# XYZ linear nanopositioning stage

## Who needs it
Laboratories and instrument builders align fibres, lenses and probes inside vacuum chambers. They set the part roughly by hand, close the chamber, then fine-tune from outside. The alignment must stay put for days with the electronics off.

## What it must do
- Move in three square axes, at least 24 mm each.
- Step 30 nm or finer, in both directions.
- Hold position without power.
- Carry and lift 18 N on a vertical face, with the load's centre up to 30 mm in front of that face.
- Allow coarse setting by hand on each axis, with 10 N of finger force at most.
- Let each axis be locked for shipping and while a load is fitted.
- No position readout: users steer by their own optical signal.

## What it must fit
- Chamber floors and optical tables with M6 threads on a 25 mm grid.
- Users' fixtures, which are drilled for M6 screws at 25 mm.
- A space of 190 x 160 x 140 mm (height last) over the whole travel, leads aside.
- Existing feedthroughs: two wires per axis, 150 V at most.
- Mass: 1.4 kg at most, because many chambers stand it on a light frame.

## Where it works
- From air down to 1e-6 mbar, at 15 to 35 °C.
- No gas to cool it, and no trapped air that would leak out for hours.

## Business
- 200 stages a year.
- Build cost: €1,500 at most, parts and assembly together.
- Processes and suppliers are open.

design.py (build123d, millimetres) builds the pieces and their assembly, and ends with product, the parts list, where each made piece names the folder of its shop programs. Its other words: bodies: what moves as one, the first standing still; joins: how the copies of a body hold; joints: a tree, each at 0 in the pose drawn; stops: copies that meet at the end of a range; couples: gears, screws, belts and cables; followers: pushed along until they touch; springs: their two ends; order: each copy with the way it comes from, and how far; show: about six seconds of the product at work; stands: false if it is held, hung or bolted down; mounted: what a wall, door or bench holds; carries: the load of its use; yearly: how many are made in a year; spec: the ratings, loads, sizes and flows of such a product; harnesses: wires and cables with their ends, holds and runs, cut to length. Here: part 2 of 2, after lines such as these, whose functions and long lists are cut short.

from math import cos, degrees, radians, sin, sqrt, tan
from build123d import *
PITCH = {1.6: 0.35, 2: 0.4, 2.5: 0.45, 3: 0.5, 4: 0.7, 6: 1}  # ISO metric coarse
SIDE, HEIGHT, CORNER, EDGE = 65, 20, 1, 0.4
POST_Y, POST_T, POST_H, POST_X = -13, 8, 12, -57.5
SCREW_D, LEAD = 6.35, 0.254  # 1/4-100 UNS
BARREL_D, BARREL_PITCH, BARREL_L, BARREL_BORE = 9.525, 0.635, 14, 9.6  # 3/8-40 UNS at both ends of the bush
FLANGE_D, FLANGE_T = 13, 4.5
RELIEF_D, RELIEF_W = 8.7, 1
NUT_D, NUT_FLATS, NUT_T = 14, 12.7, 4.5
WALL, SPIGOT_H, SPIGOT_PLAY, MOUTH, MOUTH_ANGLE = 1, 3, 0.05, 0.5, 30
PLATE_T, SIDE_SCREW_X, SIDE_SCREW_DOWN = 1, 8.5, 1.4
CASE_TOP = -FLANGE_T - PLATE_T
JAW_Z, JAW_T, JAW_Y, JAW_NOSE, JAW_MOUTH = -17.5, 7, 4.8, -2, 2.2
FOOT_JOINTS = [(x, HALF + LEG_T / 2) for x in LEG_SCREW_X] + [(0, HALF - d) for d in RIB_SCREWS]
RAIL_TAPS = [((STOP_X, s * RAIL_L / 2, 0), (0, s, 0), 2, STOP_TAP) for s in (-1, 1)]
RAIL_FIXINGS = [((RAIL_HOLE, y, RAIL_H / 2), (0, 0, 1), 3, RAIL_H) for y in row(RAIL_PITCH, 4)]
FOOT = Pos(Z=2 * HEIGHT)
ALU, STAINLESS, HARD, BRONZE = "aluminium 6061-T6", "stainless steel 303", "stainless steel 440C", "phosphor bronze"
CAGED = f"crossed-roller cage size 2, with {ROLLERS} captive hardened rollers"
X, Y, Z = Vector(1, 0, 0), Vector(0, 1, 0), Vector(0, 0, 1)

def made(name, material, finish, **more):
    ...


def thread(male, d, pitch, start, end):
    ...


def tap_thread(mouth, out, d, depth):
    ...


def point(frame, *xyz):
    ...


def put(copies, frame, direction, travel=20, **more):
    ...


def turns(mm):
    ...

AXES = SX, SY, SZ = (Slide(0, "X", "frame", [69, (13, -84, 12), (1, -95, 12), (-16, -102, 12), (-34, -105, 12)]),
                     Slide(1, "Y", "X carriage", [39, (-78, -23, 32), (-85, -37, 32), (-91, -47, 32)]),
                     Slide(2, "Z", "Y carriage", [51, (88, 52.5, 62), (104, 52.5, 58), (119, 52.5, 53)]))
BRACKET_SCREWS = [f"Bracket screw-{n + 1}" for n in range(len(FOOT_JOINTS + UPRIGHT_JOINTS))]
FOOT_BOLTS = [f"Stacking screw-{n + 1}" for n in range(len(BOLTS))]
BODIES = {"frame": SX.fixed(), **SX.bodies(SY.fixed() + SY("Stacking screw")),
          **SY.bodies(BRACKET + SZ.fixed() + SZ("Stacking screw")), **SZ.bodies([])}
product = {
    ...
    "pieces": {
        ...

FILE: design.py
        **made("Bush", BRONZE, "bronze", threads=[thread(False, SCREW_D, LEAD, CASE_TOP - SPIGOT_H, BARREL_L),
                                                 thread(True, BARREL_D, BARREL_PITCH, POST_T - 1, BARREL_L),
                                                 thread(True, BARREL_D, BARREL_PITCH, CASE_TOP - SPIGOT_H, -FLANGE_T - RELIEF_W)]),
        **made("Nut", BRONZE, "bronze", threads=[thread(False, BARREL_D, BARREL_PITCH, 0, NUT_T)]),
        **made("Motor plate", ALU, "aluminium", threads=[thread(False, BARREL_D, BARREL_PITCH, -SPIGOT_H, PLATE_T)]),
        **made("Motor housing", ALU, "aluminium"),
        **made("Cable clamp", ALU, "aluminium"),
        **made("Jaw frame", BRONZE, "bronze", threads=[thread(False, SCREW_D, LEAD, 0, JAW_T)]),
        **made("Stack shoe", "stainless spring steel 301", "stainless steel"),
        **made("Clamp spring", "stainless spring steel 301", "stainless steel", flexible=True),
        **made("Frame pad", "rubber FKM", "black rubber"),
        **made("Bracket foot", ALU, "aluminium"),
        **made("Bracket upright", ALU, "aluminium"),
        **made("Bracket rib", ALU, "aluminium"),
        **made("Wire bush", "PEEK", "#c8b898 plastic"),
        "Rail": {"bought": "crossed-roller way size 2 x 60, hardened through and ground, matched in fours", "material": HARD, "finish": "steel",
                 "threads": [tap_thread(*tap) for tap in RAIL_TAPS + RAIL_FIXINGS]},
        "End screw": {"bought": "vented end screw for size 2 ways", "material": "stainless steel 304", "finish": "stainless steel",
                      "threads": [thread(True, 2, PITCH[2], 0, -3)]},
        "Cage": {"bought": CAGED, "material": "PEEK", "finish": "#c8b898 plastic"},
        "Roller": {"bought": CAGED, "material": HARD, "finish": "steel"},
        "Piezo stack": {"bought": "multilayer piezo stack 3 x 3 x 9, 120 V 1 W, 8 um, 0.21 uF, coated, with end plates and polyimide leads",
                        "material": "ceramic PZT", "finish": "green plastic", "grams": 0.7},
        "Tip ball": {"bought": "BALL 4", "material": HARD},
        "Large washer": {"bought": "large washer ISO 7093 size 4", "material": "stainless steel 304", "finish": "stainless steel"},
        "Small washer": {"bought": "spacer washer 4.3 x 8 x 2", "material": "stainless steel 304", "finish": "stainless steel"},
        "Plate shim": {"bought": "shim washer 1.7 x 3 x 0.2, thickness picked to suit", "material": "stainless steel 304", "finish": "stainless steel"},
        "Clamp screw": {"bought": "countersunk screw ISO 7046 M1.6x6", "material": "stainless steel 304", "finish": "stainless steel",
                        "threads": [thread(True, 1.6, PITCH[1.6], -1, -6)]},
        **{name: {"bought": size, "material": "stainless steel 304", "finish": "stainless steel"} for name, size in {
            "Rail screw": "ISO4762 M3x8 vented", "Preload screw": "ISO4026 M2.5x10",
            "Plate screw": "ISO7045 M1.6x4 vented", "Lock screw": "ISO4762 M4x10 vented", "Holder screw": "ISO4762 M2.5x10 vented",
            "Arm screw": "ISO4762 M2.5x8 vented", "Knob screw": "ISO4026 M2.5x5", "Stack screw": "ISO4026 M2.5x4",
            "Housing screw": "ISO7045 M1.6x4 vented", "Bracket screw": "ISO4762 M3x10 vented", "Stacking screw": "ISO7380 M6x8 vented"}.items()}},
    "bodies": BODIES,
    "joins": [join for s in AXES for join in s.joins()],
    "joints": [joint for s in AXES for joint in s.joints()],
    "stops": [stop for s in AXES for stop in s.stops()],
    "followers": [{"joint": s.name, "between": s("Contact pad", "Tip ball"), "toward": -1} for s in AXES],
    "couples": [couple for s in AXES for couple in s.couples()],
    "springs": [spring for s in AXES for spring in s.springs()],
    "harnesses": [s.harness() for s in AXES],
    "order": [*SX.build(), *SY.build(),
              {"group": "bracket", "steps": [{"put": ["Bracket foot-1"]}, put(["Bracket upright-1"], FOOT, Z), put(["Bracket rib-1"], FOOT, Z, 70),
                                             put(BRACKET_SCREWS[:len(FOOT_JOINTS)], FOOT, -Z), put(BRACKET_SCREWS[len(FOOT_JOINTS):], FOOT, Y)]},
              put(["@bracket"], FOOT, Z), put(FOOT_BOLTS, FOOT, Z, 80), *SZ.build()],
    "show": [{"move": {"X drive": turns(12)}, "seconds": 1}, {"move": {"Y drive": turns(12)}, "seconds": 1}, {"move": {"Z drive": turns(12)}, "seconds": 1},
             {"move": {f"{s.name} drive": turns(-12) for s in AXES}, "seconds": 2}, {"move": {f"{s.name} drive": 0 for s in AXES}, "seconds": 1}],
    "carries": [{"on": ["Carriage-3"], "newtons": 20}],
    "stands": False,
    "mounted": ["Base-1"],
    "spec": {"size": [141, 132, 113], "grams": 1220, "volts": 120, "watts": 1, "mbar": 1e-7, "range_c": [10, 40],
             "vacuum": [copy for body in BODIES.values() for copy in body],
             "mates": [["Base-1", "table holes M6", [0, 0, 0], [0, 0, -1]], ["Base-1", "holes 50"],  # clearance holes over every second M6
                       ["Carriage-3", "table holes M6", point(SZ.frame, 0, 0, HEIGHT), [0, 1, 0]]],
             "work": [{"drive": f"{s.name} drive", "out": s.name, "travel": 25.4, "newtons": 20, **by}
                      for s in AXES for by in ({"by": "motor", "rated": 42}, {"by": "finger"})],
             "loads": [{"on": "Carriage-3", "newtons": 20, "way": [0, 0, -1]}]},
}
